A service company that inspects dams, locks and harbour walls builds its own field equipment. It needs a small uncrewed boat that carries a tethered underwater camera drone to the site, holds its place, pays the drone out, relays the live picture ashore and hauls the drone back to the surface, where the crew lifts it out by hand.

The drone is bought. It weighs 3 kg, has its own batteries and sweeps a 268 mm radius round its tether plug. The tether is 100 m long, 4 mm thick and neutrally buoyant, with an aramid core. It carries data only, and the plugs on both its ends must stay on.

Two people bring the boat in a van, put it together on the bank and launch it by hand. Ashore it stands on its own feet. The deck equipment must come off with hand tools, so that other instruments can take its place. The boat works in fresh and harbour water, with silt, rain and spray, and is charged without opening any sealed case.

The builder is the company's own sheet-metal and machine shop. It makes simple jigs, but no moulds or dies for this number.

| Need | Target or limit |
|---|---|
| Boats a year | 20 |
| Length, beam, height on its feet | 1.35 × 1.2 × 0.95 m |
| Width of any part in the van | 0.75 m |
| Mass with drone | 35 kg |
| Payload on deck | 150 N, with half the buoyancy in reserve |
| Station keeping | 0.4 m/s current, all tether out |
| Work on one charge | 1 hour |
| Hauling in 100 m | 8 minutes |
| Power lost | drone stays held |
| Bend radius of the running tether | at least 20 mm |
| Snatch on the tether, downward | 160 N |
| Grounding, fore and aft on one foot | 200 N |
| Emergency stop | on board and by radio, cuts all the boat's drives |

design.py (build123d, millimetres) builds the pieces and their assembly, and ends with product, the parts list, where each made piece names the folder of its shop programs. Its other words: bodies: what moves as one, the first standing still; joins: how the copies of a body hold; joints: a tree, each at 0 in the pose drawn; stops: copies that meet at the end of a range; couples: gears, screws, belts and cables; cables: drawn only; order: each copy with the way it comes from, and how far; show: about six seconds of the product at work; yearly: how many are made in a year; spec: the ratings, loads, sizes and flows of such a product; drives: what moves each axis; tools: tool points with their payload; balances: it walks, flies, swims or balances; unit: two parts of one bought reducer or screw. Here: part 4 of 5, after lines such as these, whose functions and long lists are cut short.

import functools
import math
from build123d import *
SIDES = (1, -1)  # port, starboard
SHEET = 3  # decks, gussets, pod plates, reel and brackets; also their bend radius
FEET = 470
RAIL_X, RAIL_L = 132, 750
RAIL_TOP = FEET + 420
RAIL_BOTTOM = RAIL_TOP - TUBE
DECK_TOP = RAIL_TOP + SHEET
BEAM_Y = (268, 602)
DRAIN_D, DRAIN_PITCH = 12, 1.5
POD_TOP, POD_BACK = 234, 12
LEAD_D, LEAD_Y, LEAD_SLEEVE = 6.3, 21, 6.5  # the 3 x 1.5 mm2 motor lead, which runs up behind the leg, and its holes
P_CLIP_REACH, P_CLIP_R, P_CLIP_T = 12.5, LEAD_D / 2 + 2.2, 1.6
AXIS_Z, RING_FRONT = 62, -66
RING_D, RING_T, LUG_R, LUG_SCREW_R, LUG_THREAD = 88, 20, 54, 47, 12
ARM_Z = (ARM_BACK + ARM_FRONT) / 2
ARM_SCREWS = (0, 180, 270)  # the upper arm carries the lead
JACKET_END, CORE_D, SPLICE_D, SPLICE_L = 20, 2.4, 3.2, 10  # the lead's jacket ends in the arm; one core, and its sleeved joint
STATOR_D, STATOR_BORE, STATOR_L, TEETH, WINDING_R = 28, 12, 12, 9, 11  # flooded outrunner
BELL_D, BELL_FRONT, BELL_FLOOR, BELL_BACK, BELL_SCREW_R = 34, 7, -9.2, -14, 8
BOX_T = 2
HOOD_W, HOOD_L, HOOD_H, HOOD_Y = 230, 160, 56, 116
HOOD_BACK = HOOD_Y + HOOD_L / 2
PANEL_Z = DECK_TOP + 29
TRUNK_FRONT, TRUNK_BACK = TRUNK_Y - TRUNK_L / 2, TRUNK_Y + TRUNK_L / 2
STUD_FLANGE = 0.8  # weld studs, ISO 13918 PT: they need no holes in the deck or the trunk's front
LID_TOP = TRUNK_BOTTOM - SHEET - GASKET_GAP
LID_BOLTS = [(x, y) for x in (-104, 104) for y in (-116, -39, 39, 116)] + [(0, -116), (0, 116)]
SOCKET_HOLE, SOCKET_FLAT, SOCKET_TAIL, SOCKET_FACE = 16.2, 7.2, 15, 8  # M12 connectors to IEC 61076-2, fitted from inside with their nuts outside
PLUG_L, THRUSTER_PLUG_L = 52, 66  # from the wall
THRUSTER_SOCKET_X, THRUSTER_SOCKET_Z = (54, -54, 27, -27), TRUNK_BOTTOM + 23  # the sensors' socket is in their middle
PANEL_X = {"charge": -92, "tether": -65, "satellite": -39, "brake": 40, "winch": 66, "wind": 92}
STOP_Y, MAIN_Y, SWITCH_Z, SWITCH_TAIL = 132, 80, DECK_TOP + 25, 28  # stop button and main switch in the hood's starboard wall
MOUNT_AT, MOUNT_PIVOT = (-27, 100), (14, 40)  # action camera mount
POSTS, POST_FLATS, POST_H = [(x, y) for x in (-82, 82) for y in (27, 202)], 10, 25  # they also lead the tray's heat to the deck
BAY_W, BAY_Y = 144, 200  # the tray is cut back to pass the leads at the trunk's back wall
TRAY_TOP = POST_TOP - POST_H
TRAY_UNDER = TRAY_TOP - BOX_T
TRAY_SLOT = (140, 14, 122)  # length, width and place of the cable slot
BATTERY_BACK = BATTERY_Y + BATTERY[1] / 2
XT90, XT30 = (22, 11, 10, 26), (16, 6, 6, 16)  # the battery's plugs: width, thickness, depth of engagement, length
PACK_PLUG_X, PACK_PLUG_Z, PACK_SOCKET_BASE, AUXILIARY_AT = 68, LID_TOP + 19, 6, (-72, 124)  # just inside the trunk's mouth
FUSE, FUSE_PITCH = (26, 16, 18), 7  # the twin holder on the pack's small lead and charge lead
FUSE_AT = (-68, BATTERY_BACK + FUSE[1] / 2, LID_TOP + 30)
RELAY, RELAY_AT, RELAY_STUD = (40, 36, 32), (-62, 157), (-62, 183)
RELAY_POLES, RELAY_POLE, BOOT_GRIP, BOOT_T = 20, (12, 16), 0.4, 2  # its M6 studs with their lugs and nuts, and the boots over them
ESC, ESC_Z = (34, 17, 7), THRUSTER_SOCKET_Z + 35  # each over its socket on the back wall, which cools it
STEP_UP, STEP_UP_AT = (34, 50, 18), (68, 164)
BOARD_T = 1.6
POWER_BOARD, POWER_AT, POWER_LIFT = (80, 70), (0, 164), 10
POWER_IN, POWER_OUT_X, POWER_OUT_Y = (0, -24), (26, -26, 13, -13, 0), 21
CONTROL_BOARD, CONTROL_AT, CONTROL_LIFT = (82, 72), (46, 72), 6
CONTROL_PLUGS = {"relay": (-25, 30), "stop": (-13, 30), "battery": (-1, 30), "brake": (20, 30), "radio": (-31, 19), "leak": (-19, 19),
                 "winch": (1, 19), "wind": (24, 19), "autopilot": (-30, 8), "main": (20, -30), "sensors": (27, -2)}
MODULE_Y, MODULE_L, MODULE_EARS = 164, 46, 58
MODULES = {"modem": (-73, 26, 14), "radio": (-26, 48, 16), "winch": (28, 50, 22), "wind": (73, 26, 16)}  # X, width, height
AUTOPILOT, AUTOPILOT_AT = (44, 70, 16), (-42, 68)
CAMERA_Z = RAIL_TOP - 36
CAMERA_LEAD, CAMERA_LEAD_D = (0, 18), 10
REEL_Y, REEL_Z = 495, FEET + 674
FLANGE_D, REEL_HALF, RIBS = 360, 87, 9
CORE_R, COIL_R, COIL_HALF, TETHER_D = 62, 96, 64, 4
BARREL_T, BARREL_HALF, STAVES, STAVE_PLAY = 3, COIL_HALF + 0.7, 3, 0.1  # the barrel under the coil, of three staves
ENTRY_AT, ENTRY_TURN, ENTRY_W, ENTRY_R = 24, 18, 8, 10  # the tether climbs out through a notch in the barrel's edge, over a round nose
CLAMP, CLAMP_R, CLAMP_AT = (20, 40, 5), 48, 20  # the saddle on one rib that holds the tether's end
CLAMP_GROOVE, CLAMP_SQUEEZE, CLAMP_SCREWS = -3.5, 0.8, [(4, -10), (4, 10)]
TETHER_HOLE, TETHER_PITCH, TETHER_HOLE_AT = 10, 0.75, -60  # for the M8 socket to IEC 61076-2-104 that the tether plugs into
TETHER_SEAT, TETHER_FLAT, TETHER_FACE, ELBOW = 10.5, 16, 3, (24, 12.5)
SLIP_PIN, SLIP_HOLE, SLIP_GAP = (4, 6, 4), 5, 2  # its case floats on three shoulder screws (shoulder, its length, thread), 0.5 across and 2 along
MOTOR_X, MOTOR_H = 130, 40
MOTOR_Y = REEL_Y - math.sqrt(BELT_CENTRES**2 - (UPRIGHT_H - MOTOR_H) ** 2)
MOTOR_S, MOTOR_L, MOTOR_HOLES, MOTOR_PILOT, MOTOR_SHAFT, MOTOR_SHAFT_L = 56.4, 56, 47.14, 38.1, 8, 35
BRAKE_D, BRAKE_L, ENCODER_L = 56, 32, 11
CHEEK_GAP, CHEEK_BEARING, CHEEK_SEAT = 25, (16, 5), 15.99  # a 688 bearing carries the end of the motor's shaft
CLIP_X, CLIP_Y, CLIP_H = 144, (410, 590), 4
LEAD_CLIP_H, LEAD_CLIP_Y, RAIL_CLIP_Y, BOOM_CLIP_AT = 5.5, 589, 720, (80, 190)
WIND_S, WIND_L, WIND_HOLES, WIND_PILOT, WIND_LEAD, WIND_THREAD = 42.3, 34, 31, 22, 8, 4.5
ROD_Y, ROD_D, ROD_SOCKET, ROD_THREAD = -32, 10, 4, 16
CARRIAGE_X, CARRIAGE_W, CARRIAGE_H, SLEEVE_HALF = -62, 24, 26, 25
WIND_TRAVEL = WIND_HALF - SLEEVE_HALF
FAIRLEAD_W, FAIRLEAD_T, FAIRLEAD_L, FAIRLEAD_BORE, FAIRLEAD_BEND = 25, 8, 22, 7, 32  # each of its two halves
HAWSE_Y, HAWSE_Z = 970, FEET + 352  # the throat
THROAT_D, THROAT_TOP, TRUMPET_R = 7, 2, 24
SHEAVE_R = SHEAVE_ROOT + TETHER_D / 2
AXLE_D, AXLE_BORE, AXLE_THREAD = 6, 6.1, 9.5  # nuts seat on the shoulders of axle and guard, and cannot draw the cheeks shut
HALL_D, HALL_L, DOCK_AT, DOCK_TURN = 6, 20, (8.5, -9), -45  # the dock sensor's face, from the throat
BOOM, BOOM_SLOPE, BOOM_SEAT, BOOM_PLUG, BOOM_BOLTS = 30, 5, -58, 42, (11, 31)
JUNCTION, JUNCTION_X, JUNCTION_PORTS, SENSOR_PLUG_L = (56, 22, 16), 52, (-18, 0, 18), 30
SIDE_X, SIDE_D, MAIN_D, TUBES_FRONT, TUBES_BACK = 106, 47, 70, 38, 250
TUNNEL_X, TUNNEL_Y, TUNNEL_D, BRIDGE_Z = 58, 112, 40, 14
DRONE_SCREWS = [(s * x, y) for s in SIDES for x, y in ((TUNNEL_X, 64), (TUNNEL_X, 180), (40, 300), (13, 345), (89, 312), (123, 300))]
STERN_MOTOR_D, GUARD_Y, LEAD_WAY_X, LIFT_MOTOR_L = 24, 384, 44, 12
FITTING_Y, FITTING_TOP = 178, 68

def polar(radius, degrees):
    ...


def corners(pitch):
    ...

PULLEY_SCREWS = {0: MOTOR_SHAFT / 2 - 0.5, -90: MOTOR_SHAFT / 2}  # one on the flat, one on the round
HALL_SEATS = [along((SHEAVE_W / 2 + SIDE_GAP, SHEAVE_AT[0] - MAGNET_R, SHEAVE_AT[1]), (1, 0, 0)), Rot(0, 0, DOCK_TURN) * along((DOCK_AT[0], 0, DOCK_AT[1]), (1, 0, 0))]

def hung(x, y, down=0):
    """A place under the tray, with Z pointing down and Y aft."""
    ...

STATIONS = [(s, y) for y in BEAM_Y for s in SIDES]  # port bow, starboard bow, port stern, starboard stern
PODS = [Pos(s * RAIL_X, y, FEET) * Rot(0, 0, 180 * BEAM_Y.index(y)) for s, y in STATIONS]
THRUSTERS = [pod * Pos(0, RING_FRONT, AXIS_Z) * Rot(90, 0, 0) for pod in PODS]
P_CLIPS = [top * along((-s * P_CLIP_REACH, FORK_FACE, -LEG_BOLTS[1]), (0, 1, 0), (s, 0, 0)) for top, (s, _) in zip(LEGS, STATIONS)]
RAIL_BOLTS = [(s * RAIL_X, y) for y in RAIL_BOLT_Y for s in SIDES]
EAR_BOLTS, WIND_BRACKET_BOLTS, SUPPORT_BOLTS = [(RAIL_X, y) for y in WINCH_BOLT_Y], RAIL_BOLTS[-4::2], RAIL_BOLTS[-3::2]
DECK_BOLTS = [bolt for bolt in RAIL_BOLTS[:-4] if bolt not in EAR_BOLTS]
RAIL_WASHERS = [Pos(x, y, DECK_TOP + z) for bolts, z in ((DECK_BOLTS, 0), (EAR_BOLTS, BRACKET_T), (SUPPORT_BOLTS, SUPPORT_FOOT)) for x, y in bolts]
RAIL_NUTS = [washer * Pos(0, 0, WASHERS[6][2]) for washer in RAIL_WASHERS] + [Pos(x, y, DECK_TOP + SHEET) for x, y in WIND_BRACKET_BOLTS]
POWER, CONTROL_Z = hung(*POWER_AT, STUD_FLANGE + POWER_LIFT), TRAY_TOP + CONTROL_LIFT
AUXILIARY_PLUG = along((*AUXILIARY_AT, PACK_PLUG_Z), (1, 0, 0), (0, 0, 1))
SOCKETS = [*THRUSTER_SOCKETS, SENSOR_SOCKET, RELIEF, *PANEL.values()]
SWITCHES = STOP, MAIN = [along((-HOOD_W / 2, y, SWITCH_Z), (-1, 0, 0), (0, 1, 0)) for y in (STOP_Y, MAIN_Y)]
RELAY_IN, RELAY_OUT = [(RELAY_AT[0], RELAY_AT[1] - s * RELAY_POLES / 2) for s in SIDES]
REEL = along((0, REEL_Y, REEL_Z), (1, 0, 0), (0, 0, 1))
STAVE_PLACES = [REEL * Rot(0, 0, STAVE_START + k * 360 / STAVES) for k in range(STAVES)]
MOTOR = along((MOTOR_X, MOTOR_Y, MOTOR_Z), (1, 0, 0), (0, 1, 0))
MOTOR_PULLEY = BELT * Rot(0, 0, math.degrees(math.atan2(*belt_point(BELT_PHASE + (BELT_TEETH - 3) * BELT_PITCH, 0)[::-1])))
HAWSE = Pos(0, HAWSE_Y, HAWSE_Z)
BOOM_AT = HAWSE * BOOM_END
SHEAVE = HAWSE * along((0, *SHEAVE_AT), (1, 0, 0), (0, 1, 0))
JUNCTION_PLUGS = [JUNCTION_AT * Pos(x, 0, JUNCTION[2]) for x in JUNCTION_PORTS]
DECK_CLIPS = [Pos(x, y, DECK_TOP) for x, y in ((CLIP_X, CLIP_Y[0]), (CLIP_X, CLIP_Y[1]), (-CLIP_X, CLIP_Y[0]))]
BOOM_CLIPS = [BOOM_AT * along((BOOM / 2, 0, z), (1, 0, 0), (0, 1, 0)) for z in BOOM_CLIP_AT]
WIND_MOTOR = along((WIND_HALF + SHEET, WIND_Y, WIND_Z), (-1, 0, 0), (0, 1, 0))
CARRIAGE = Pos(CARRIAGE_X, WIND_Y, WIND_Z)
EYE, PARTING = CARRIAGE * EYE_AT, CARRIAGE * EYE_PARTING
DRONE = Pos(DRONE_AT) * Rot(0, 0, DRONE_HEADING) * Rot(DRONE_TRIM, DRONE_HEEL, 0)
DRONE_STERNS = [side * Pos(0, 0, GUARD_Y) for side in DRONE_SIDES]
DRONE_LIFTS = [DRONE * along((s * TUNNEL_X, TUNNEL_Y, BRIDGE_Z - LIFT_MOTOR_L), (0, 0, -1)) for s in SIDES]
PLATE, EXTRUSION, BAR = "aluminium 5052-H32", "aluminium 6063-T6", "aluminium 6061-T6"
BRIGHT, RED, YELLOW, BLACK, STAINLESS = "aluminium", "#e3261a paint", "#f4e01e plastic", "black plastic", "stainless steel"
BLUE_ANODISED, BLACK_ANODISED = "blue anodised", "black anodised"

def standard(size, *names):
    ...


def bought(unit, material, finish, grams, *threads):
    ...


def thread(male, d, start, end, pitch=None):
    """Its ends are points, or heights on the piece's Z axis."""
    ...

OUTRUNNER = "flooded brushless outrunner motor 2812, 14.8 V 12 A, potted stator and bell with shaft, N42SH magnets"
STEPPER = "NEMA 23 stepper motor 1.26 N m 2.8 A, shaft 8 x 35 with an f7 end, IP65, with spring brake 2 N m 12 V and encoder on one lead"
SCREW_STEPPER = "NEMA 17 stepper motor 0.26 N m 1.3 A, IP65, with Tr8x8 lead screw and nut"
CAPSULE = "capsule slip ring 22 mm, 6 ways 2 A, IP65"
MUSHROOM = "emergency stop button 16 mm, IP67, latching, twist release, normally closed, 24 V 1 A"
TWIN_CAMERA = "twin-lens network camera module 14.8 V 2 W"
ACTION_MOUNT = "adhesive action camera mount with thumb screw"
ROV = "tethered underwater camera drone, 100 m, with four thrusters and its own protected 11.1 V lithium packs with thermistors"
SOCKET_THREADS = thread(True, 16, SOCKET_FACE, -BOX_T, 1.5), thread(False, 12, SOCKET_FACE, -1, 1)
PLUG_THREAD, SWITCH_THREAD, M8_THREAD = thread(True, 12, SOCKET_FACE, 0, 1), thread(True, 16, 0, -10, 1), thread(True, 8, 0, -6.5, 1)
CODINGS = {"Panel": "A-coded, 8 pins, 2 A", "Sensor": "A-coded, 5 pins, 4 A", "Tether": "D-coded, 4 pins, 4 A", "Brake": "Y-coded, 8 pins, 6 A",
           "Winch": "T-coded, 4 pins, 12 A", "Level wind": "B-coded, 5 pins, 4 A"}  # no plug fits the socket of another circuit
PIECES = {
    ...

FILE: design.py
    **standard("ISO4026 M4x5", "Motor pulley screw"),
    **standard("ISO4026 M3x3", "Collar screw"),
    **standard("TAPPING 2.9x19", "Window screw", "Stave screw"),
    **standard("TAPPING 2.9x13", "Lead nut screw"),
    **standard("TAPPING 2.9x9.5", "Camera screw", "Keeper screw"),
    **standard("ISO7040 M6", "Rail nut", "Leg nut"),
    **standard("ISO7040 M5", "Pod nut", "Foot nut", "Hawse nut"),
    **standard("ISO10511 M4", "Relay nut", "Camera nut", "Clamp nut", "Gate nut"),
    **standard("ISO4035 M8x1", "Sensor nut"),
    **standard("ISO7089 M6", "Rail washer"),
    **standard("ISO7089 M5", "Foot washer"),
    **standard("ISO7089 M4", "Camera washer", "Relay washer"),
    **standard("ISO7089 M3", "Fairlead washer"),
    **standard("DIN137 M6", "Lock washer"),
    **standard("DIN315 M6", "Wing nut"),
    **standard("CLINCH M5", "Motor nut", "Hub nut", "Upright nut"),
    **standard("CLINCH M4", "Lid nut"),
    **standard("CLINCH M3", "Module nut", "Cradle nut"),
    **standard("STANDOFF M3x8", "Board standoff"),
    **standard("BEARING 6004", "Bearing outer ring", "Bearing inner ring"),
    **standard("BEARING 688", "Cheek bearing outer ring", "Cheek bearing inner ring"),
    **standard("MAGNET 6x3", "Home magnet", "Sheave magnet"),
    "Fairlead insert": {"bought": "INSERT M3x6", "finish": "brass"},
    "Camera O-ring": {"bought": "ORING 14x2", "material": "rubber NBR"},
    "Socket O-ring": {"bought": "ORING 16x1.5", "material": "rubber NBR"},
    "Jack O-ring": {"bought": "ORING 6x1", "material": "rubber NBR"},
    **{name: bought(f"weld stud M{d} x {length}, ISO 13918 PT, aluminium", PLATE, BRIGHT, 0.4, thread(True, d, STUD_FLANGE, length))
       for name, d, length in (("Deck stud", 6, 10), ("Relay stud", 4, 12), ("Camera stud", 4, 12), ("Board stud", 3, 6))},
    "Gasket spacer": bought("spacer ring 4.3 x 7 x 2 A4", "stainless steel 316", STAINLESS, 0.4),
    "Lead P-clip": bought("cushioned P-clip 6 mm, 12 wide, M6, A4", "stainless steel 316", STAINLESS, 4),
    "Lead clip": bought("adhesive cable clip 6.5 mm", "PA6", BLACK, 1),
    "Slot edging": bought("rubber edge trim for 2 mm sheet, closed to a ring", "rubber EPDM", "black rubber", 3),
    "Rail plug": bought("tube end plug for tube 40 x 40 x 2, short", "LDPE", BLACK, 7),
    "Battery strap": bought("hook-and-loop battery strap 20 x 350", "fabric", "black fabric", 7),
    "Terminal boot": bought("insulating boot for an M6 stud", "silicone", "red rubber", 2),
    "Lead potting": bought("epoxy potting resin", "resin", BLACK, 4),
    "Reel shim": bought("shim ring 20 x 28 x 1, DIN 988, A2", "stainless steel 304", STAINLESS, 2.4),
    "Cheek post": bought("hexagon standoff M5 x 25, 8 across flats, stainless", "stainless steel 303", STAINLESS, 7, thread(False, 5, 0, CHEEK_GAP)),
    **{name: bought("shoulder screw 6 x 30, M5, ISO 7379, A4", "stainless steel 316", STAINLESS, 11, thread(True, 5, -BOOM, -BOOM - AXLE_THREAD)) for name in ("Sheave axle", "Guard screw")},
    "Slip ring screw": bought("shoulder screw 4 x 6, M3 x 4, A4", "stainless steel 316", STAINLESS, 1.7, thread(True, 3, -SLIP_PIN[1], -sum(SLIP_PIN[1:]))),
    "Dock magnet": bought("half-ring magnet 12 x 5 x 3, magnetised along, epoxy-coated", "sintered steel", "black paint", 1),
    "Drain washer": bought("sealing ring DIN 7603 A 12 x 18 x 1.5", "aluminium 1050-H14", BRIGHT, 1),
    "Drain plug": bought("screw plug DIN 908 M12x1.5 A4", "stainless steel 316", STAINLESS, 15, thread(True, DRAIN_D, 0, -12, DRAIN_PITCH)),
    "Duct screw": bought("countersunk screw for plastics 3 x 14 A4", "stainless steel 316", STAINLESS, 1, thread(True, 3, -2, -14, -1.3)),
    "Collar": bought("shaft collar DIN 705 A 5 A4", "stainless steel 316", STAINLESS, 3, thread(False, 3, (5.5, 0, 3), (2.5, 0, 3))),
    "Circlip": bought("external circlip DIN 471 20 x 1.2", "stainless spring steel 301", STAINLESS, 1) | {"flexible": True},
    "Hub key": bought("parallel key DIN 6885 A 6 x 6 x 20", "stainless steel 316", STAINLESS, 5),
    "Pulley key": bought("parallel key DIN 6885 A 5 x 5 x 20", "stainless steel 316", STAINLESS, 4),
    "Thruster bush": bought("flanged plastic bush 5 x 7 x 5, bore E10 when fitted", "acetal (POM)", "grey plastic", 0.2),
    "Lead screw bush": bought("flanged plastic bush 8 x 10 x 10", "acetal (POM)", "grey plastic", 0.5),
    "Carriage bush": bought("flanged plastic bush 10 x 12 x 10", "acetal (POM)", "grey plastic", 0.7),
    "Board pillar": bought("hexagon standoff M3 x 10", "brass C360", "brass", 2, thread(False, 3, 0, POWER_LIFT)),
    "Tray post": bought("hexagon standoff M6 x 25, 10 across flats", BAR, BRIGHT, 4, thread(False, 6, 0, POST_H)),
    "Cable clip": bought("adhesive cable clip 5 mm", "PA6", BLACK, 1),
    "Reel pulley": bought("timing pulley GT3 3M, 80 teeth, 15 wide, bore 15 keyed", BAR, BRIGHT, 197, thread(False, 4, (-16, 0, -13.2), (-7.5, 0, -13.2))),
    "Motor pulley": bought("timing pulley GT3 3M, 15 teeth, 15 wide, bore 8, stainless", "stainless steel 303", STAINLESS, 22,
                           *[thread(False, 4, (*polar(9, a), -12.5), (*polar(MOTOR_SHAFT / 2, a), -12.5)) for a in PULLEY_SCREWS]),
    "Belt": bought("timing belt GT3 675-3M-15", "rubber CR", "black rubber", 25),
    "Tether coil": bought("neutrally buoyant tether cable 4 mm x 100 m, one data pair, aramid core", "TPU", "#b4b7bd plastic", 1400),

    "Thruster stator": bought(OUTRUNNER, "electrical steel M270-35A", "dark grey paint", 26),
    "Thruster windings": bought(OUTRUNNER, "copper", "copper", 14),
    "Thruster rotor": bought(OUTRUNNER, "stainless steel 316", STAINLESS, 38, *[thread(False, 3, (s * BELL_SCREW_R, 0, BELL_BACK), (s * BELL_SCREW_R, 0, BELL_FLOOR)) for s in SIDES]),
    "Thruster flux ring": bought(OUTRUNNER, "mild steel S235", "dark grey paint", 22),  # epoxy-coated all over, with its magnets
    "Thruster magnets": bought(OUTRUNNER, "sintered steel", "dark grey paint", 6),
    "Winch motor caps": bought(STEPPER, "aluminium A380", BRIGHT, 130),
    "Winch stator": bought(STEPPER, "electrical steel M400-50A", "black paint", 370),
    "Winch rotor": bought(STEPPER, "stainless steel 303", STAINLESS, 220),
    "Winch brake": bought(STEPPER, "mild steel S235", "zinc steel", 380),
    "Winch brake disc": bought(STEPPER, "phenolic laminate", "dark grey plastic", 12),
    "Winch encoder": bought(STEPPER, "PA6-GF30", BLACK, 15),

    "Level wind motor caps": bought(SCREW_STEPPER, "aluminium A380", BRIGHT, 60, *[thread(False, 3, (x, y, 0), (x, y, -WIND_THREAD)) for x, y in corners(WIND_HOLES)]),
    "Level wind stator": bought(SCREW_STEPPER, "electrical steel M400-50A", "black paint", 120),
    "Lead screw": bought(SCREW_STEPPER, "stainless steel 303", STAINLESS, 130),
    "Lead nut": bought(SCREW_STEPPER, "brass C360", "brass", 12),
    "Slip ring": bought(CAPSULE, "PBT-GF30", BLACK, 22),
    "Slip ring rotor": bought(CAPSULE, "PBT-GF30", BLACK, 6),
    "Home sensor": bought("Hall sensor M8, 5 V, IP67", "stainless steel 303", STAINLESS, 14, thread(True, 8, -14, 0, 1)),
    "Hawse sensor": bought("Hall sensor 6 x 20, 5 V, IP68", "stainless steel 316", STAINLESS, 4),
    "Sensor junction": bought("potted M8 sensor distributor, 3 ports, with lead, IP67", "TPU", BLACK, 25,
                              *[thread(False, 8, (x, 0, JUNCTION[2]), (x, 0, JUNCTION[2] - 7), 1) for x in JUNCTION_PORTS]),
    "Junction plug": bought("M8 cable plug, 3 pins, IP67", "TPU", BLACK, 4, M8_THREAD),
    "Shaft socket": bought("M8 panel socket, 4 pins, IP67", "brass C360", "nickel", 6, thread(True, TETHER_HOLE, -TETHER_FACE, -10, TETHER_PITCH), thread(False, 8, 0, -7, 1)),
    "Shaft plug": bought("M8 cable plug, angled, 4 pins, IP67", "TPU", BLACK, 7, M8_THREAD),

    "Battery": bought("lithium polymer battery 14.8 V 20 Ah with 60 A fuse, protection and balancing board, 10 A charge lead and thermistor", "PVC", "#2a4c9a plastic", 1650),
    "Battery socket": bought("XT90-S anti-spark socket, 90 A, on the pack", "PA6", "yellow plastic", 8),
    "Battery plug": bought("XT90 cable plug, 90 A", "PA6", "yellow plastic", 8),
    "Auxiliary socket": bought("XT30 (2+2) angled socket, 15 A and 5 A, on the pack", "PA6", "yellow plastic", 3),
    "Auxiliary plug": bought("XT30 (2+2) cable plug, 15 A and 5 A", "PA6", "yellow plastic", 2),
    "Battery fuse": bought("two-way holder with mini blade fuses 3 A and 15 A", "PA6", BLACK, 9),
    "Relay": bought("battery relay 120 A, coil 12 V 2 W", "PA6-GF30", BLACK, 110),
    "Speed controller": bought("reversible brushless speed controller 14.8 V 30 A", BAR, BLUE_ANODISED, 16),
    "Step-up converter": bought("potted step-up converter 14.8 V to 24 V, 72 W", BAR, BRIGHT, 60),
    "Leak probe": bought("adhesive leak sensor 5 V", "FR4", "#c8a23c plastic", 2),
    "Tether modem": bought("two-wire Ethernet modem 14.8 V 2 W", "ABS", "grey plastic", 25),
    "Radio": bought("5 GHz two-antenna radio router 14.8 V 5 W", BAR, BLACK_ANODISED, 60),
    "Winch driver": bought("stepper driver 24 V 3 A", BAR, BLACK_ANODISED, 70),
    "Level wind driver": bought("stepper driver 24 V 1.5 A", BAR, BLACK_ANODISED, 30),
    "Autopilot": bought("autopilot with inertial sensors 5 V 1 W", "ABS", BLACK, 35),
    "Satellite receiver": bought("adhesive satellite receiver with compass 5 V, IP67", "ASA", BLACK, 35),
    "Thruster socket": bought("M12 panel socket, L-coded, 16 A, IP67", "brass C360", "nickel", 18, *SOCKET_THREADS),
    "Thruster plug": bought("M12 cable plug, L-coded, 16 A, IP67, moulded on a 3 x 1.5 mm2 lead", "TPU", BLACK, 24, PLUG_THREAD),
    **{f"{name} socket": bought(f"M12 panel socket, {coding}, IP67", "brass C360", "nickel", 16, *SOCKET_THREADS) for name, coding in CODINGS.items()},
    **{f"{name} plug": bought(f"M12 cable plug, {coding}, IP67", "TPU", BLACK, 16, PLUG_THREAD) for name, coding in CODINGS.items()},
    "Relief valve": bought("battery vent M16x1.5 with breathing membrane and 0.1 bar relief valve, IP68", "PA6-GF30", BLACK, 4, SOCKET_THREADS[0]),
    "Charge socket": bought("M12 panel socket, K-coded, 16 A, IP67", "brass C360", "nickel", 18, *SOCKET_THREADS),
    "Charge cap": bought("M12 blanking plug, IP67", "PA6", BLACK, 3, PLUG_THREAD),
    "Panel nut": bought("panel nut M16x1.5", "brass C360", "nickel", 3, thread(False, 16, 0, 2.8, 1.5)),
    "Switch nut": bought("panel nut M16x1", "brass C360", "nickel", 3, thread(False, 16, 0, 2.8, 1)),
    "Main switch": bought("panel push button 16 mm, latching, flush, IP67, 3 A", "stainless steel 316", STAINLESS, 17, SWITCH_THREAD),
    "Stop switch": bought(MUSHROOM, "PA6-GF30", BLACK, 12, SWITCH_THREAD),
    "Stop button": bought(MUSHROOM, "PC", "red plastic", 8),
    "Antenna jack": bought("SMA bulkhead jack, IP67", "brass C360", "brass", 4, thread(True, 6.35, 0, 11, 0.706)),
    "Jack nut": bought("SMA panel nut 1/4-36", "brass C360", "brass", 0.5, thread(False, 6.35, 0, 2, 0.706)),
    "Antenna": bought("whip antenna 9 dBi with SMA elbow", "TPE", BLACK, 45, thread(False, 6.35, 0, 7, 0.706)),
    "Camera mount": bought(ACTION_MOUNT, "PC", BLACK, 22, thread(False, 5, (-4.7, *MOUNT_PIVOT), (-8, *MOUNT_PIVOT))),
    "Thumb screw": bought(ACTION_MOUNT, "PC", BLACK, 9, thread(True, 5, (0, *MOUNT_PIVOT), (-11, *MOUNT_PIVOT))),
    "Camera": bought(TWIN_CAMERA, "FR4", "#b9b3a0 plastic", 22),
    "Camera barrel": bought(TWIN_CAMERA, BAR, BRIGHT, 18),
    "Camera lenses": bought(TWIN_CAMERA, "glass", BLACK, 6),

    "Drone upper shell": bought(ROV, "ABS", YELLOW, 350),
    "Drone lower shell": bought(ROV, "ABS", YELLOW, 340),
    "Drone guard": bought(ROV, "ABS", YELLOW, 46),
    "Drone screw": bought(ROV, "stainless steel 316", STAINLESS, 1),
    "Drone keel": bought(ROV, "zinc", YELLOW, 50),
    "Drone skeg": bought(ROV, "ABS", BLACK, 5),
    "Drone tether plug": bought(ROV, "TPU", BLACK, 15),
    "Drone main tube": bought(ROV, BAR, BRIGHT, 245),
    "Drone main end": bought(ROV, BAR, BRIGHT, 135),
    "Drone camera cap": bought(ROV, BAR, BLACK, 140),
    "Drone window": bought(ROV, "glass", "clear", 10),
    "Drone camera": bought(ROV, "ABS", BLACK, 60),
    "Drone board": bought(ROV, "FR4", "green plastic", 120),
    "Drone side tube": bought(ROV, BAR, BRIGHT, 160),
    "Drone side end": bought(ROV, BAR, BRIGHT, 60),
    "Drone lamp cap": bought(ROV, BAR, BRIGHT, 90),
    "Drone lamp": bought(ROV, "glass", "white plastic", 8),
    "Drone battery": bought(ROV, "PVC", "#2a4c9a plastic", 300),
    "Drone stern motor": bought(ROV, BAR, BLACK, 70),
    "Drone stern propeller": bought(ROV, "PA6-GF30", BLACK, 4),
    "Drone bridge": bought(ROV, "PA6-GF30", BLACK, 3),
    "Drone lift motor": bought(ROV, BAR, BLACK, 20),
    "Drone lift propeller": bought(ROV, "PA6-GF30", BLACK, 3),
}


def one(*names):
    return [f"{name}-1" for name in names]


def batch(name, count, index=0):
    """The copies of a piece are numbered in batches, one for each hull, pod or side."""
    return [f"{name}-{index * count + k + 1}" for k in range(count)]


def nth(index, *names):
    return [f"{name}-{index + 1}" for name in names]


def propeller_of(k):
    return f"{('Port', 'Starboard')[k % 2]} propeller-{k // 2 + 1}"


def point(place, *at):
    return list((place * Pos(*at)).position) if at else list(place.position)


def heading(place, *way):
    return list(Vector(point(place, *way)) - place.position)


# ---------------------------------------------------------------- bodies, joins and joints

THRUSTER_NAMES = ["port bow thruster", "starboard bow thruster", "port stern thruster", "starboard stern thruster"]
DRONE_DRIVES = {f"drone {side} {kind} thruster": (*nth(k, f"Drone {kind} motor", f"Drone {kind} propeller"), places[k])
                for kind, places in (("stern", DRONE_STERNS), ("lift", DRONE_LIFTS)) for k, side in enumerate(("port", "starboard"))}
DRONE_BODY = [*one("Drone upper shell", "Drone lower shell", "Drone guard", "Drone keel", "Drone tether plug", "Drone main tube", "Drone main end",
                   "Drone camera cap", "Drone window", "Drone camera", "Drone board", "Drone skeg"), *batch("Drone screw", len(DRONE_SCREWS)),
              *[copy for name in ("side tube", "side end", "lamp cap", "lamp", "battery", "stern motor", "bridge", "lift motor") for copy in batch(f"Drone {name}", 2)]]

BODIES = {
    "boat": ["Rail-1"],
    **{name: [*nth(k, "Thruster rotor", "Thruster flux ring", "Thruster magnets", "Collar", "Collar screw"), propeller_of(k), *batch("Propeller screw", 2, k)] for k, name in enumerate(THRUSTER_NAMES)},
    "reel": [*one("Reel shaft", "Hub key", "Pulley key", "Tether coil", "Slip ring rotor", "Reel pulley", "Reel pulley screw", "Shaft socket", "Shaft plug",
                  "Tether clamp", "Reel shim"), *batch("Clamp screw", 2), *batch("Clamp nut", 2), *batch("Reel rib", RIBS), *batch("Barrel stave", STAVES), *batch("Stave screw", 2 * STAVES),
             *batch("Reel flange", 2), *batch("Reel hub", 2), *batch("Hub bolt", 6), *batch("Hub nut", 6), *batch("Bearing inner ring", 2), *batch("Circlip", 2)],
    "winch rotor": [*one("Winch rotor", "Winch brake disc", "Motor pulley", "Cheek bearing inner ring"), *batch("Motor pulley screw", 2)],
    "sheave": [*one("Sheave"), *batch("Sheave magnet", 2)],
    "carriage": [*one("Carriage", "Lead nut", "Home magnet"),
                 *[copy for name in ("Carriage bush", "Keeper screw", "Lead nut screw", "Fairlead", "Fairlead insert", "Fairlead washer", "Fairlead screw") for copy in batch(name, 2)]],
    "lead screw": one("Lead screw"),
    "drone": [*DRONE_BODY, *batch("Dock magnet", 2)],
    **{name: [prop] for name, (_, prop, _) in DRONE_DRIVES.items()},
}


def joined(how, copies, *others):
    return [[copy, other, how] for copy in copies for other in others]


def hull_welds(k):
    shells = batch("Hull shell", 4, k)
    welds = joined("weld", shells[0::2], *shells[1::2]) + joined("weld", batch("Baffle", 2, k), *shells[:3]) + joined("weld", [f"Hull stub-{k + 1}", f"Hull stub-{k + 3}"], shells[0])
    for end, cap in enumerate(nth(k, "Bow cap", "Stern cap")):
        first, second = batch("Hull cone", 2, 2 * k + end)
        welds += joined("weld", [first, second], cap) + [[first, second, "weld"]]
        upper, lower = (first, second) if end == 0 else (second, first)
        welds += joined("weld", [upper], shells[0], shells[3]) + joined("weld", [lower], *shells[1:3])
    return welds + [[*nth(k, "Drain boss", "Stern cap"), "weld"]]


# Seams are TIG-welded, and studs by capacitor discharge. The tether lies wound on the barrel with its end in the clamp, and has no join
JOINS = [
    *hull_welds(0), *hull_welds(1),
    *joined("weld", batch("Cross member", 2), *batch("Rail", 2)), ["Boom-1", "Cross member-2", "weld"], ["Rail plug-1", "Rail-2", "press"],
    *[join for k in range(4) for join in joined("weld", [f"Beam-{k + 1}", *batch("Gusset", 2, k)], f"Rail-{k % 2 + 1}")
      + joined("weld", batch("Gusset", 2, k), f"Beam-{k + 1}", f"Cross member-{k // 2 + 1}")],
    *[[sleeve, f"Rail-{k % 2 + 1}", "weld"] for k, sleeve in enumerate(batch("Rail sleeve", len(RAIL_BOLTS)))],
    *[[*nth(k, "Stub sleeve", "Hull stub"), "weld"] for k in range(4)],
    *[[*nth(k, "Stub nose", "Hull stub"), "glue"] for k in range(4)],
    *joined("weld", one("Hood"), "Deck-1"),
    *joined("weld", one("Trunk front", "Trunk back"), "Deck-1", "Trunk flange-1"), ["Trunk front-1", "Trunk back-1", "weld"],
    *joined("weld", batch("Reel rib", RIBS), *batch("Reel flange", 2)),
    *[join for k in range(4) for join in joined("press", batch("Thruster bush", 2, k), f"Bearing tube-{k + 1}")],
    *[[*nth(k, name, "Thruster base"), "glue"] for name in ("Bearing tube", "Lead potting") for k in range(4)],
    *[[*nth(k, "Thruster stator", "Bearing tube"), "glue"] for k in range(4)],
    *joined("press", batch("Lid nut", len(LID_BOLTS)), "Trunk flange-1"),
    *joined("weld", batch("Deck stud", 4), "Deck-1"), *joined("weld", one("Relay stud") + batch("Board stud", 4), "Tray-1"), *joined("weld", batch("Camera stud", 4), "Trunk front-1"),
    *joined("press", batch("Board standoff", 4) + batch("Module nut", 8) + batch("Cradle nut", 4), "Tray-1"),
    ["Step-up converter-1", "Tray-1", "glue"], *joined("glue", batch("Speed controller", 4), "Trunk back-1"),  # by thermal tape, which peels off for a change
    ["Leak probe-1", "Battery cradle-1", "glue"], ["Battery pad-1", "Lid-1", "glue"], *joined("tie", batch("Battery strap", 2), "Battery-1", "Battery cradle-1"),
    *[[*one(f"{name} plug", f"{name} socket"), "press"] for name in ("Battery", "Auxiliary")], *joined("press", batch("Terminal boot", 2), "Relay-1"),  # pushed on by hand
    *joined("glue", one("Battery fuse", "Battery socket", "Auxiliary socket"), "Battery-1"), ["Autopilot-1", "Tray-1", "glue"], ["Camera mount-1", "Hood-1", "glue"],
    *joined("glue", one("Camera barrel", "Camera lenses"), "Camera-1"), ["Camera lenses-1", "Camera barrel-1", "glue"],
    ["Satellite receiver-1", "Beam-2", "glue"], *joined("glue", batch("Cable clip", 3), "Winch deck-1"), *joined("glue", ["Cable clip-4", "Cable clip-5"], "Boom-1"),
    ["Cable clip-6", "Rail-1", "glue"], *joined("glue", ["Cable clip-7", "Sensor junction-1", *batch("Lead clip", 2)], "Cross member-2"),
    *joined("press", batch("Sheave magnet", 2), "Sheave-1"), *joined("glue", batch("Hawse sensor", 2), "Hawse-1"), *joined("glue", batch("Dock magnet", 2), "Drone tether plug-1"),
    ["Slip ring rotor-1", "Reel shaft-1", "glue"],  # silicone, which also seals the shaft's bore
    ["Motor nut-1", "Motor bracket-1", "press"], ["Cheek bearing outer ring-1", "Motor cheek-1", "press"],
    ["Cheek bearing inner ring-1", "Winch rotor-1", "glue"],  # a slip fit; medium-strength retaining compound, with activator, keeps the ring from creeping
    *[join for k in range(2) for join in joined("press", batch("Hub nut", 3, k), f"Reel flange-{k + 1}") + joined("press", batch("Upright nut", 2, k), f"Upright-{k + 1}")],
    *joined("press", batch("Fairlead insert", 2) + batch("Carriage bush", 2), "Carriage-1"), ["Home magnet-1", "Carriage-1", "glue"],
    ["Lead screw bush-1", "Level wind support-1", "press"],
]


def hinge(name, on, place):
    return {"name": name, "type": "hinge", "on": on, "moves": name, "at": point(place), "axis": heading(place, 0, 0, 1)}


WIND_RANGE = [-WIND_TRAVEL - CARRIAGE_X, WIND_TRAVEL - CARRIAGE_X]
JOINTS = [
    *[hinge(name, "boat", axis) for name, axis in zip(THRUSTER_NAMES, THRUSTERS)],
    hinge("reel", "boat", REEL),
    hinge("winch rotor", "boat", MOTOR),
    hinge("sheave", "boat", SHEAVE),
    {"name": "level wind", "type": "slide", "on": "boat", "moves": "carriage", "at": point(CARRIAGE, 0, ROD_Y, 0), "axis": [1, 0, 0], "range": WIND_RANGE},
    hinge("lead screw", "boat", WIND_MOTOR),
    {"name": "drone rise", "type": "slide", "on": "boat", "moves": "drone", "at": point(DRONE), "axis": [0, 0, 1], "range": [0, 420], "loose": True},
    *[hinge(name, "drone", place) for name, (_, _, place) in DRONE_DRIVES.items()],
]


# ---------------------------------------------------------------- order of assembly

ABOVE, BELOW, PORT, STARBOARD, AFT, AHEAD = [0, 0, 1], [0, 0, -1], [1, 0, 0], [-1, 0, 0], [0, 1, 0], [0, -1, 0]


def put(copies, way=None, travel=30):
    return {"put": copies} | ({"from": way, "travel": travel} if way else {})


def steer(copies, *moves):
    return {"put": copies, "path": [list(move) for move in moves]}


def group(name, *steps):
    return {"group": name, "steps": list(steps)}


def pontoon_steps(k):
    upper_inner, lower_inner, lower_outer, upper_outer = batch("Hull shell", 4, k)
    steps = [put([lower_inner]), put([lower_outer], (PORT, STARBOARD)[k]), *[put(copies, ABOVE, 160) for copies in (batch("Baffle", 2, k), [upper_inner], [upper_outer])]]
    for end, (cap, way) in enumerate(zip(nth(k, "Bow cap", "Stern cap"), (AHEAD, AFT))):
        steps += [put([copy], way, 100) for copy in (*batch("Hull cone", 2, 2 * k + end), cap)]
    steps += [put([f"{name}-{k + 1}", f"{name}-{k + 3}"], ABOVE, 60) for name in ("Hull stub", "Stub sleeve")]
    steps += [put([copy], AFT) for copy in nth(k, "Drain boss", "Drain washer", "Drain plug")]
    return [*steps, put([f"Stub nose-{k + 1}", f"Stub nose-{k + 3}"], (STARBOARD, PORT)[k])]


def thruster_steps(k):
    place = THRUSTERS[k]
    front, back = heading(place, 0, 0, 1), heading(place, 0, 0, -1)
    front_bush, back_bush = batch("Thruster bush", 2, k)
    return [put(nth(k, "Thruster base")), put(nth(k, "Bearing tube"), back), put([front_bush], front), put([back_bush], back),
            {"put": nth(k, "Lead potting"), "in_place": "poured"},  # the joints are soldered in the open, and the lead draws them into the wet resin as the motor goes home
            put(nth(k, "Thruster stator", "Thruster windings", "Thruster rotor", "Thruster flux ring", "Thruster magnets"), back, 50),
            put(nth(k, "Collar"), front), put(nth(k, "Collar screw"), heading(place, 1, 0, 0), 40),
            put([propeller_of(k)], back), put(batch("Propeller screw", 2, k), back), put(nth(k, "Duct"), back, 60),
            *[put([copy], heading(place, *polar(1, a), 0)) for copy, a in zip(batch("Duct screw", 3, k), ARM_SCREWS)],
            put(nth(k, "Duct ring"), back, 40), put(nth(k, "Duct set screw"), BELOW)]


def pod_steps(k):
    right, left = heading(PODS[k], 1, 0, 0), heading(PODS[k], -1, 0, 0)
    plates, spacers = batch("Pod plate", 2, k), batch("Pod spacer", 2, k)
    return [*thruster_steps(k), put(plates[:1], right), put(batch("Pod screw", 3, 2 * k)[:2], right), put(nth(k, "Foot bar"), left, 60),
            put(batch("Pod screw", 3, 2 * k)[2:], right), put(batch("Pod bolt", 2, k), right, 70),
            *[put([copy], left, 70) for copy in (spacers[0], f"Leg-{k + 1}", spacers[1], plates[1])],
            put(batch("Pod screw", 3, 2 * k + 1) + batch("Pod nut", 2, k), left)]


TRAY_STEPS = [
    put(one("Tray")), put(one("Relay stud") + batch("Board stud", 4), BELOW), put(batch("Board standoff", 4) + batch("Module nut", 8), BELOW), put(batch("Cradle nut", 4), ABOVE),
    put(one("Slot edging"), ABOVE), put(one("Control board", "Tether modem", "Radio", "Winch driver", "Level wind driver", "Autopilot"), ABOVE),
    put(batch("Board screw", 4, 1) + batch("Module screw", 8), ABOVE),
    group("cradle", put(one("Battery cradle")), put(one("Leak probe"), AFT)), put(["@cradle"], BELOW), put(batch("Cradle screw", 4), BELOW),
    put(one("Relay", "Step-up converter") + batch("Board pillar", 4), BELOW), put(one("Relay washer"), BELOW, 50), put(one("Relay nut", "Power board"), BELOW, 50),
    put(batch("Board screw", 4) + batch("Terminal boot", 2), BELOW, 50),
]

# The battery goes in last, and comes out again by the lid, two plugs and two straps
BATTERY_STEPS = [
    group("battery", put(one("Battery")), put(one("Battery fuse", "Battery socket", "Auxiliary socket"), AFT)), put(["@battery"], BELOW, 70),
    {"put": batch("Battery strap", 2), "in_place": "tied"},
    steer(one("Auxiliary plug"), (XT30[2] + 2, 0, 0), (0, 0, -40)), steer(one("Battery plug"), (0, XT90[2] + 2, 0), (0, 0, -40)),
    group("lid", put(one("Lid")), put(one("Battery pad", "Lid gasket"), ABOVE), put(batch("Gasket spacer", len(LID_BOLTS)), ABOVE)),
    put(["@lid"], BELOW), put(batch("Lid screw", len(LID_BOLTS)), BELOW),
]


def socket_steps(k, copy):
    """With its O-ring it comes up through the open box, and out through its wall."""
    return [group(f"socket {k + 1}", put([copy]), put(nth(k, "Socket O-ring"), AFT)),
            steer([f"@socket {k + 1}"], (0, -34, 0), (-math.copysign(20, SOCKETS[k].position.X), 0, 0), (0, 0, -150))]


SOCKET_COPIES = batch("Thruster socket", 4) + one("Sensor socket", "Relief valve", "Charge socket", "Tether socket", "Panel socket", "Brake socket", "Winch socket", "Level wind socket")
BOX_STEPS = [
    put(one("Deck")), put(batch("Deck stud", 4), BELOW), put(one("Hood"), ABOVE), put(one("Trunk front"), BELOW), put(one("Trunk back"), AFT),
    put(one("Trunk flange"), BELOW), put(batch("Camera stud", 4), AHEAD),
    *[steer([f"Lid nut-{k + 1}"], (0, 0, 10), (x, y, 0)) for k, (x, y) in enumerate(LID_BOLTS)], steer(batch("Speed controller", 4), (0, -10, 0), (0, 0, -100)),
    *[step for k, copy in enumerate(SOCKET_COPIES) for step in socket_steps(k, copy)], put(batch("Panel nut", len(SOCKETS)), AFT, 60),
    put(batch("Socket O-ring", len(SOCKETS + SWITCHES))[-2:], STARBOARD), put(one("Stop switch", "Stop button", "Main switch"), STARBOARD, 60),
    steer(batch("Switch nut", 2), (45, 0, 0), (0, 0, -150)),
    *[steer(batch(name, 2), (0, -30, 0), (0, 0, -150)) for name in ("Jack O-ring", "Antenna jack")], put(batch("Jack nut", 2), AFT, 60),
    group("camera", put(one("Camera housing")), put(one("Camera O-ring"), AFT), put(one("Camera", "Camera barrel", "Camera lenses"), AHEAD),
          put(batch("Camera screw", 4), AHEAD), put(one("Window gasket"), AHEAD), put(one("Window"), AHEAD), put(batch("Window screw", 4), AHEAD)),
    put(["@camera"], AHEAD), put(batch("Camera washer", 4), AHEAD, 50), put(batch("Camera nut", 4), AHEAD, 50),
    put(batch("Tray post", 4), BELOW, 100), group("tray", *TRAY_STEPS),
    put(["@tray"], BELOW, 120), put(batch("Tray screw", 4), BELOW, 80),  # the speed controllers' supply leads hang unplugged behind its edge until it is home
    *BATTERY_STEPS,
    put(one("Camera mount", "Thumb screw"), ABOVE),
]


def reel_end_steps(k):
    out = (PORT, STARBOARD)[k]
    return [put(nth(k, "Reel hub"), out, 90), put(batch("Hub bolt", 3, k), out, 70),
            put(nth(k, "Bearing housing"), out, 70), put(nth(k, "Bearing outer ring", "Bearing inner ring"), out, 70),
            *[put([copy], out, 50) for copy in one("Reel shim") * k + nth(k, "Circlip")],
            group(f"upright {k + 1}", put(nth(k, "Upright")), put(batch("Upright nut", 2, k), ABOVE, 15)),
            put([f"@upright {k + 1}"], out, 90), put(batch("Housing screw", 4, k), out, 60)]


REEL_STEPS = [
    put(["Reel flange-1"]), put(batch("Hub nut", 3), STARBOARD), put(batch("Reel rib", RIBS), STARBOARD),
    group("flange", put(["Reel flange-2"]), put(batch("Hub nut", 3, 1), PORT)), put(["@flange"], STARBOARD),
    group("shaft", put(one("Reel shaft")), put(one("Hub key", "Shaft socket"), ABOVE)), put(["@shaft"], PORT, 230),
    steer(one("Shaft plug"), heading(REEL, 7, 0, 0), heading(REEL, 0, 10, 0), heading(REEL, *polar(FLANGE_D / 2, 180 / RIBS), 0)),
    put(one("Tether clamp"), AHEAD, 15), put(batch("Clamp screw", 2), AHEAD, 20), put(batch("Clamp nut", 2), AFT, 15),
    *[put(nth(k, "Barrel stave"), heading(place, *polar(1, 180 / STAVES), 0), FLANGE_D / 2) for k, place in enumerate(STAVE_PLACES)],
    *[put(batch("Stave screw", 2, k), heading(place, 0, 1, 0), 60) for k, place in enumerate(STAVE_PLACES)],
    *reel_end_steps(0), *reel_end_steps(1),
    put(one("Slip ring", "Slip ring rotor"), STARBOARD), put(batch("Slip ring screw", 3), STARBOARD, 40),
    put(one("Pulley key"), ABOVE, 190), put(one("Reel pulley"), PORT, 40), put(one("Reel pulley screw"), BELOW, 260),
    {"put": one("Tether coil"), "in_place": "wound"},
]

WINCH_STEPS = [
    put(one("Winch deck")), group("reel", *REEL_STEPS), put(["@reel"], ABOVE), put(batch("Foot washer", 4), BELOW), put(batch("Foot bolt", 4), BELOW),
    group("winch motor", put(one("Motor bracket")), put(one("Motor nut"), PORT),
          put(one("Winch motor caps", "Winch stator", "Winch rotor", "Winch brake", "Winch brake disc", "Winch encoder"), STARBOARD, 110), put(one("Motor pulley"), PORT, 40),
          *[put([copy], heading(MOTOR_PULLEY, *polar(1, a), 0), 50) for copy, a in zip(batch("Motor pulley screw", 2), PULLEY_SCREWS)],
          put(batch("Motor bolt", 4), STARBOARD, 110), put(batch("Cheek post", 3), PORT)),
    put(["@winch motor"], AHEAD, 120), put(batch("Bracket screw", 4), BELOW), put(batch("Foot washer", 4, 1), ABOVE, 25), put(batch("Foot nut", 4), ABOVE, 25),
    {"put": one("Belt"), "in_place": "wound"},  # it is slipped over the pulleys from the side, with the bracket slackened
    group("cheek", put(one("Motor cheek")), put(one("Cheek bearing outer ring", "Cheek bearing inner ring"), STARBOARD)),
    put(["@cheek"], PORT), put(batch("Cheek screw", 3), PORT),  # it slides on by hand, and the belt stays slack until the compound in the bearing's bore has cured
    put(batch("Cable clip", len(DECK_CLIPS)), ABOVE),
]

STERN_STEPS = [
    group("hawse", put(one("Hawse")), *[put(nth(k, "Hawse sensor"), heading(seat, 0, 0, 1)) for k, seat in enumerate(HALL_SEATS)],
          group("sheave", put(one("Sheave")), put(batch("Sheave magnet", 2), PORT)), put(["@sheave"], ABOVE, 70),
          put(one("Sheave axle"), PORT, 60), put(["Hawse nut-3"], STARBOARD)),
    put(["@hawse"], heading(BOOM_AT, 0, 0, -1), 60), put(batch("Hawse bolt", 2), PORT, 60), put(batch("Hawse nut", 2), STARBOARD),
    put(one("Sensor junction"), AFT), put(batch("Junction plug", 3), AFT), put(["Cable clip-4", "Cable clip-5"], PORT), put(["Cable clip-6"], STARBOARD),
    put(["Cable clip-7", *batch("Lead clip", 2)], BELOW),
]

WIND_STEPS = [
    put(one("Level wind bracket")), steer(one("Home sensor"), (18, 0, 0), (0, 0, 50)), put(one("Sensor nut"), STARBOARD),
    put(one("Level wind motor caps", "Level wind stator", "Lead screw"), ABOVE, 60), put(batch("Level wind motor screw", 4), STARBOARD, 260),
    put(one("Guide rod"), STARBOARD, 250), steer(["Rod screw-1"], (18, 0, 0), (0, 0, 50)),
    group("carriage", put(one("Carriage")), put(["Carriage bush-1", "Home magnet-1"], PORT), put(["Keeper screw-1"], PORT),
          put(["Carriage bush-2"], STARBOARD), put(["Keeper screw-2"], STARBOARD),
          *[put(copies, heading(PARTING, 0, 0, 1)) for copies in (batch("Fairlead insert", 2), ["Fairlead-2"])]),
    put(["@carriage"], STARBOARD, 100), put(one("Lead nut"), STARBOARD, 80), put(batch("Lead nut screw", 2), STARBOARD, 80),
    group("support", put(one("Level wind support")), put(one("Lead screw bush"), PORT), put(["Keeper screw-3"], PORT)),
    put(["@support"], STARBOARD), put(["Rod screw-2"], STARBOARD, 50),
]


# The tether keeps both its plugs: it is laid sideways into the open fairlead, onto the sheave and into the open throat, and these are then closed round it
RIGGING_STEPS = [
    *[put(copies, heading(PARTING, 0, 0, 1)) for copies in (["Fairlead-1"], batch("Fairlead washer", 2), batch("Fairlead screw", 2))],
    put(one("Guard screw"), PORT, 60), put(["Hawse nut-4"], STARBOARD),
    put(one("Hawse gate"), AFT), put(batch("Gate nut", 2), AHEAD), put(batch("Gate bolt", 2), AFT, 40),
    *[put([copy], heading(DRONE, s, 0, 0), 15) for copy, s in zip(batch("Dock magnet", 2), SIDES)],
]


def rail_nut_steps(copies):
    """The pair under the reel's shaft comes in from the sides."""
    k = DECK_BOLTS.index((RAIL_X, REEL_Y))
    return [put(copies[:k] + copies[k + 2:], ABOVE, 16), *[steer([copy], (0, 0, 16), (s * 60, 0, 0)) for copy, s in zip(copies[k:], SIDES)]]


ORDER = [
    put(["Rail-1"]), put(batch("Cross member", 2), STARBOARD), put(["Rail-2"], STARBOARD), put(batch("Beam", 4), ABOVE, 50), put(batch("Gusset", 8), BELOW),
    put(batch("Rail sleeve", len(RAIL_BOLTS)), ABOVE, 50), put(one("Boom"), AFT), put(one("Rail plug"), AHEAD), *STERN_STEPS,
    group("box", *BOX_STEPS), put(["@box"], ABOVE, 110), group("winch", *WINCH_STEPS), put(["@winch"], ABOVE, 80),
    group("level wind", *WIND_STEPS), put(["@level wind"], AFT, 110),
    put(batch("Support sleeve", 2), ABOVE, 16), put(batch("Deck bolt", len(DECK_BOLTS + WIND_BRACKET_BOLTS)) + batch("Bracket bolt", 2) + batch("Level wind bolt", 2), BELOW, 120),
    *[step for name, count in (("Rail washer", len(RAIL_WASHERS)), ("Rail nut", len(RAIL_NUTS))) for step in rail_nut_steps(batch(name, count))],
    *[step for k in range(4) for step in (group(f"pod {k + 1}", *pod_steps(k)), put([f"@pod {k + 1}"], BELOW, 110),
                                          put(nth(k, "Lead P-clip"), AFT, 15), put(batch("Leg bolt", 2, k), AFT, 45), put(batch("Leg nut", 2, k), AHEAD, 15))],
    put(batch("Thruster plug", 4) + one(*[f"{name} plug" for name in CODINGS], "Charge cap"), AFT, 15), put(batch("Antenna", 2), AFT, 15), put(one("Satellite receiver"), ABOVE),
    *[step for k, (name, way) in enumerate((("port pontoon", PORT), ("starboard pontoon", STARBOARD)))
      for step in (group(name, *pontoon_steps(k)), put([f"@{name}"], way, 125))],
    put(batch("Lock bolt", 4), BELOW, 70), put(batch("Lock washer", 4), ABOVE), put(batch("Wing nut", 4), ABOVE),
    put(DRONE_BODY + [prop for _, prop, _ in DRONE_DRIVES.values()], ABOVE, 100),  # bought whole
    *RIGGING_STEPS,
]


# ---------------------------------------------------------------- cables


def lead(d, finish, *corners, on="boat"):
    """A cable in straight runs, with bends of a little over three diameters' radius between them."""
    points = [Vector(*corner) for corner in corners]
    ways = [(b - a).normalized() for a, b in zip(points, points[1:])]
    through = [(points[0], ways[0])]
    for corner, before, after in zip(points[1:], ways, ways[1:]):
        reach = 3.05 * d * math.tan(math.radians(before.get_angle(after)) / 2)
        through += [(corner - before * reach, before), (corner + after * reach, after)] * (reach > 0.01)
    return {"d": d, "finish": finish, "through": [[on, list(at), list(way)] for at, way in (*through, (points[-1], ways[-1]))]}


def hop(start, end, height):
    """Up from one socket, across, and down into another."""
    return start, (*start[:2], height), (*end[:2], height), end


def control_plug(name, offset=0):
    return CONTROL_AT[0] + CONTROL_PLUGS[name][0] + offset, CONTROL_AT[1] + CONTROL_PLUGS[name][1], CONTROL_Z + BOARD_T


def power_plug(x, y):
    """On the board's lower face; X as on the boat."""
    return tuple(point(POWER, -x, y, BOARD_T))


def module_plug(name, row, offset=0):
    x, _, height = MODULES[name]
    return x + offset, MODULE_Y - (MODULE_L / 2 - 6) * (1 - row), TRAY_TOP + height - 4


def autopilot_plug(x, y):
    return AUTOPILOT_AT[0] + x, AUTOPILOT_AT[1] + y, TRAY_TOP + AUTOPILOT[2]


def to_panel(start, x, tail=SOCKET_TAIL):
    """From a plug on the tray to the back of a socket in the hood, with a service loop."""
    end, (lane, y, _) = HOOD_BACK - tail, start
    return start, (lane, y, LOOP_Z), (lane, LOOP_Y, LOOP_Z), (lane, LOOP_Y, PANEL_Z), (x, end - 20, PANEL_Z), (x, end, PANEL_Z)


def to_switch(start, y):
    """From a plug on the tray to the back of a switch in the hood's side, with a service loop."""
    end, over = SWITCH_TAIL - HOOD_W / 2, PANEL_Z + 14
    return start, (*start[:2], TRAY_TOP + 18), (100, y, over), (end + 24, y, over), (end + 10, y, SWITCH_Z), (end, y, SWITCH_Z)


def from_panel(name):
    return (PANEL_X[name], HOOD_BACK + PLUG_L, PANEL_Z), (PANEL_X[name], HOOD_BACK + PLUG_L + 18, PANEL_Z)


def down_slot(start, x, height):
    """From a plug on the tray over and down through its slot."""
    return hop(start, (x, TRAY_SLOT[2], height), TRAY_TOP + 30)


def thruster_lead(k):
    """It runs up behind the leg, and comes off with its pod and its moulded plug."""
    (s, y), socket_x, arm, over = STATIONS[k], THRUSTER_SOCKET_X[k], RING_FRONT - ARM_Z, FEET + AXIS_Z + LUG_R + 8
    start, (x, clip_y, clip_z), under = point(PODS[k], 0, arm, AXIS_Z + JACKET_END), point(P_CLIPS[k], 0, 0, P_CLIP_R), RAIL_BOTTOM - LEAD_CLIP_H
    bend = TRUNK_BACK + THRUSTER_PLUG_L + 40
    turns = [(x, bend, under)] if y == BEAM_Y[0] else [(socket_x, clip_y, under), (socket_x, LEAD_CLIP_Y - 30, under)]
    return lead(LEAD_D, "black rubber", start, (*start[:2], over), *[(s * RAIL_X, y + LEAD_Y, z) for z in (over, FEET + POD_TOP)], (x, clip_y, clip_z - 30), (x, clip_y, under),
                *turns, (socket_x, bend, THRUSTER_SOCKET_Z), (socket_x, TRUNK_BACK + THRUSTER_PLUG_L, THRUSTER_SOCKET_Z))

def winding_splices(k):
    """The lead's three cores part in the hub's pocket. Each is soldered to a tail of the windings under a sleeve, and lies along the ring."""
    cables, ring_r = [], WINDING_R - 0.4
    for side, across, level, joint_z, teeth in ((1, 1.2, 0.7, 14.7, (330, 280)), (-1, 1.2, 0.7, 14.7, (200,)), (1, 0, -1.4, 11.2, (0,))):
        chord = THRUSTERS[k] * Rot(0, 0, -40 * side) * Pos(0, ring_r, joint_z)
        start, end = [point(chord, side * (s - 3.5), 0, 0) for s in (0, SPLICE_L)]
        core = [point(THRUSTERS[k], side * across, y, ARM_Z + level) for y in (JACKET_END, 13.8 - 0.8 * across)]
        tail = [point(THRUSTERS[k], *polar(WINDING_R, a), z) for a, z in (*[(a, joint_z) for a in teeth], (teeth[-1], STATOR_L / 2 + 1.5))]
        cables += [lead(CORE_D, "black rubber", *core, start), lead(SPLICE_D, "red rubber", start, end), lead(1, "copper", end, *tail)]
    return cables


def controller_leads(k):
    """Its supply, which unplugs at the power board; its three phases, which turn down into the socket; and its pulses, over the tray with a service loop."""
    s, x, face, tail = STATIONS[k][0], THRUSTER_SOCKET_X[k], TRUNK_BACK - BOX_T - ESC[2], TRUNK_TAIL
    supply, signal, lane, over = x - s * 6.5, autopilot_plug(8 * k - 14, 30), MODULES["radio"][0] + x / 9, RAIL_TOP - 3.5
    outlet, riser, turn = power_plug(POWER_OUT_X[k], POWER_OUT_Y), BAY_Y + 7, tail - 7.5
    return [lead(3.5, "red rubber", *hop(outlet, (supply, riser, ESC_Z + 12), PACK_PLUG_Z + 1), (supply, face, ESC_Z + 12)),
            *[lead(CORE_D, "black rubber", (x + dx, face, ESC_Z - 13), (x + dx, turn, ESC_Z - 13), (x + dx, turn, THRUSTER_SOCKET_Z), (x + dx, tail, THRUSTER_SOCKET_Z))
              for dx in (-2.5, 0, 2.5)],
            lead(1.6, "white rubber", *hop(signal, (lane, MODULE_Y + 12, over), PANEL_Z + 13), (lane, BAY_Y, over), (x, face + ESC[2] / 2, over), (x, face + ESC[2] / 2, ESC_Z + ESC[0] / 2))]


def auxiliary_lead(z, x):
    """From the battery's small plug to where it turns up toward the slot."""
    return point(AUXILIARY_PLUG, z, 0, XT30[3]), (x, AUXILIARY_AT[1], PACK_PLUG_Z + z)


def fused_leads(d, side):
    """From the pack into one way of the fuse holder, and from there into the small socket."""
    off = side * FUSE_PITCH / 2
    return [lead(d, "red rubber", *[(FUSE_AT[0] + x, y, FUSE_AT[2] + FUSE[2] / 2 + off) for x, y in ((21, BATTERY_BACK), (21, FUSE_AT[1]), (FUSE[0] / 2, FUSE_AT[1]))]),
            lead(d, "red rubber", *[(AUXILIARY_AT[0] - PACK_SOCKET_BASE / 2, FUSE_AT[1] + off, z) for z in (FUSE_AT[2], PACK_PLUG_Z + XT30[0] / 2)])]


def hawse_lead(k):
    """From a sensor in the hawse along the boom to the junction."""
    seat, beside = HAWSE * HALL_SEATS[k], 1.25 * SIDES[k]
    return lead(2.5, "black rubber", point(seat, 0, 0, HALL_L), point(seat, 0, 0, HALL_L + 12), point(BOOM_CLIPS[0], beside, -20, CLIP_H), point(BOOM_CLIPS[1], beside, 15, CLIP_H),
                *[point(JUNCTION_PLUGS[k], 0, 0, SENSOR_PLUG_L + z) for z in (14, 0)])


def drone_leads(s):
    end = TUBES_BACK + 8
    runs = [[(SIDE_X, GUARD_Y - 54, 0), (SIDE_X, 292, 0), (6, 284, 0), (6, end, 0)],
            [(SIDE_X, end + 2, 0), (SIDE_X, 278, 0), (14, 276, 0), (14, end, 0)],
            [(TUNNEL_X - 6, TUNNEL_Y, BRIDGE_Z + 4), (TUNNEL_X - 8, 136, BRIDGE_Z + 4), (LEAD_WAY_X, 146, 2), (LEAD_WAY_X, 270, 2), (22, 270, 2), (22, end, 2)]]
    return [lead(2, "black rubber", *[point(DRONE, s * x, y, z) for x, y, z in run], on="drone") for run in runs]


TETHER_FLOOR = [(240, 900), (393, 809), (496, 484), (606, 311), (587, 173), (444, 35), (387, -166), (324, -319), (251, -364), (171, -360), (105, -340)]
TETHER_ARCH = [(152, 225, 2), (104, 230, 50), (62, 220, 100), (32, 205, 126), (8, 186, 110), (0, FITTING_Y, FITTING_TOP)]  # on the drone


def tether():
    """It leaves the coil's underside, passes the fairlead, and turns over the sheave into the throat."""
    leave, mouths = polar(COIL_R + 0.5, -115), [point(EYE, 0, 0, z) for z in (-FAIRLEAD_L / 2, FAIRLEAD_L / 2)]
    guided = [("carriage", (CARRIAGE_X, REEL_Y + leave[0], REEL_Z + leave[1]), (0, *polar(1, -25))), *[("carriage", at, heading(EYE, 0, 0, 1)) for at in mouths],
              *[("boat", point(SHEAVE, *polar(SHEAVE_R, a), 0), heading(SHEAVE, *polar(1, a - 90), 0)) for a in (75, 50, 25, 0)]]
    free = [point(HAWSE), point(HAWSE, 0, 0, -TRUMPET_R), (20, HAWSE_Y, 480), (110, HAWSE_Y - 15, 90), *[(x, y, TETHER_D / 2) for x, y in TETHER_FLOOR],
            *[point(DRONE, *at) for at in TETHER_ARCH], point(DRONE, 0, FITTING_Y, 0)]
    ways = [(Vector(*b) - Vector(*at)).normalized() + (Vector(*at) - Vector(*a)).normalized() for a, at, b in zip(free, free[1:], free[2:])]
    guided += [("drone" if k else "boat", at, (way.X, way.Y, way.Z * (at[2] > TETHER_D))) for k, (at, way) in enumerate(zip(free[1:], ways))]
    return {"d": TETHER_D, "finish": "#b4b7bd rubber", "through": [[on, list(at), list(Vector(*way).normalized())] for on, at, way in guided]}


ON_DECK, UNDER_TRAY, OVER_LID = DECK_TOP + CLIP_H, TRAY_UNDER - 9, LID_TOP + 9
PACK_TAIL, PACK_POLES = BATTERY_BACK + PACK_SOCKET_BASE + XT90[3], [PACK_PLUG_X + s * XT90[0] / 4 for s in SIDES]  # plus and minus
POWER_PLUS, POWER_MINUS = [power_plug(-s * 3.6, POWER_IN[1]) for s in SIDES]
ENTRY = REEL * Rot(0, 0, ENTRY_AT) * Pos(CORE_R + TETHER_D / 2, 0, BARREL_HALF - ENTRY_W / 2)
MOTOR_FRONT, BRAKE_X = MOTOR_Y - MOTOR_S / 2, MOTOR_X - MOTOR_L - BRAKE_L / 2
CAMERA_LEAD_Z = CAMERA_Z + CAMERA_LEAD[1]
LOOP_Y, LOOP_Z = HOOD_Y - 68, DECK_TOP + 4  # where the service loops turn in the hood
IN_CLAMP = CLAMP_R + CLAMP_GROOVE, SHEET / 2 + TETHER_D / 2
TRUNK_TAIL, ELBOW_R = TRUNK_BACK - SOCKET_TAIL, TETHER_SEAT + TETHER_FACE + ELBOW[1]

# Rails and their loads
#   14.8 V, 53 A peak, switched: battery with its 60 A fuse, XT90 plug, relay with booted studs, power board (10 AWG leads, XT60).
#       Four 15 A fuses feed the 30 A speed controllers, and these the 12 A thrusters through 16 A sockets and the 1.5 mm2 leads behind the legs.
#       A 10 A fuse feeds the step-up converter. All five face the open trunk.
#   24 V, 3 A, from the step-up converter: the winch driver (2.8 A a phase, winch socket) and the level wind driver (1.3 A a phase, level wind socket, yellow lead).
#   14.8 V, 1.4 A: the battery's small lead, through the 3 A fuse on the pack and its small plug to the control board's 2 A fuse, and through the main switch; ground and thermistor run beside it.
#       Relay coil (0.17 A): in series with the stop button and a transistor, so that either one drops the relay and cuts every drive.
#       Winch brake (0.4 A): behind the stop button too, on its own transistor and the brake socket; without current it holds.
#       Both 12 V coils are pulsed down to their voltage. The radio (0.6 A) passes this rail on to modem and camera over their network leads.
#   5 V, 0.4 A of 2 A: the control board's converter feeds its controller, the autopilot and the sensors.
#   Charging, 16.8 V, 10 A: the capped 16 A socket in the hood, by a 1.5 mm2 lead, the small plug and the 15 A fuse on the pack to the battery's own protection and balancing board. With both plugs pulled, the boat is dead.
#   Commands: the radio's 3.3 V serial port to the autopilot's first telemetry port; its second port passes the winch's commands on to the control board.
#   Inputs: encoder by the brake's lead and socket; home, sheave and dock sensors by the junction and the sensor socket; leak probe and thermistor on the control board;
#       satellite receiver on the autopilot, which feeds it and gives the speed controllers their pulses;
#       tether by shaft socket, slip ring and tether socket to the modem.
#   The dock sensor ends the haul and is the reel's zero. From there the controller keeps the count, and stops with five turns on the drum.
#       If the sheave stands while the reel pays out, the tether is slack, and the reel stops.
#   The drone has its own batteries and drivers, and its tether carries data only.
CABLES = [
    lead(4.6, "red rubber", *[(x, y, PACK_PLUG_Z) for x, y in ((PACK_POLES[0], PACK_TAIL), (PACK_POLES[0], PACK_TAIL + 28), (RELAY_AT[0] + 32, RELAY_IN[1]), (RELAY_AT[0] + RELAY_POLE[0] / 2, RELAY_IN[1]))]),
    lead(4.6, "red rubber", *[(RELAY_AT[0] + x, RELAY_OUT[1], PACK_PLUG_Z) for x in (RELAY_POLE[0] / 2, 20)], (*POWER_PLUS[:2], OVER_LID), POWER_PLUS),
    lead(4.6, "black rubber", *[(PACK_POLES[1], PACK_TAIL + y, PACK_PLUG_Z) for y in (0, 21)], (*POWER_MINUS[:2], OVER_LID), POWER_MINUS),
    *[cable for k in range(4) for cable in (*controller_leads(k), thruster_lead(k), *winding_splices(k))],
    lead(3.5, "red rubber", *hop(power_plug(POWER_OUT_X[4], POWER_OUT_Y), point(hung(*STEP_UP_AT), 10, 18, STEP_UP[2]), OVER_LID + 3)),
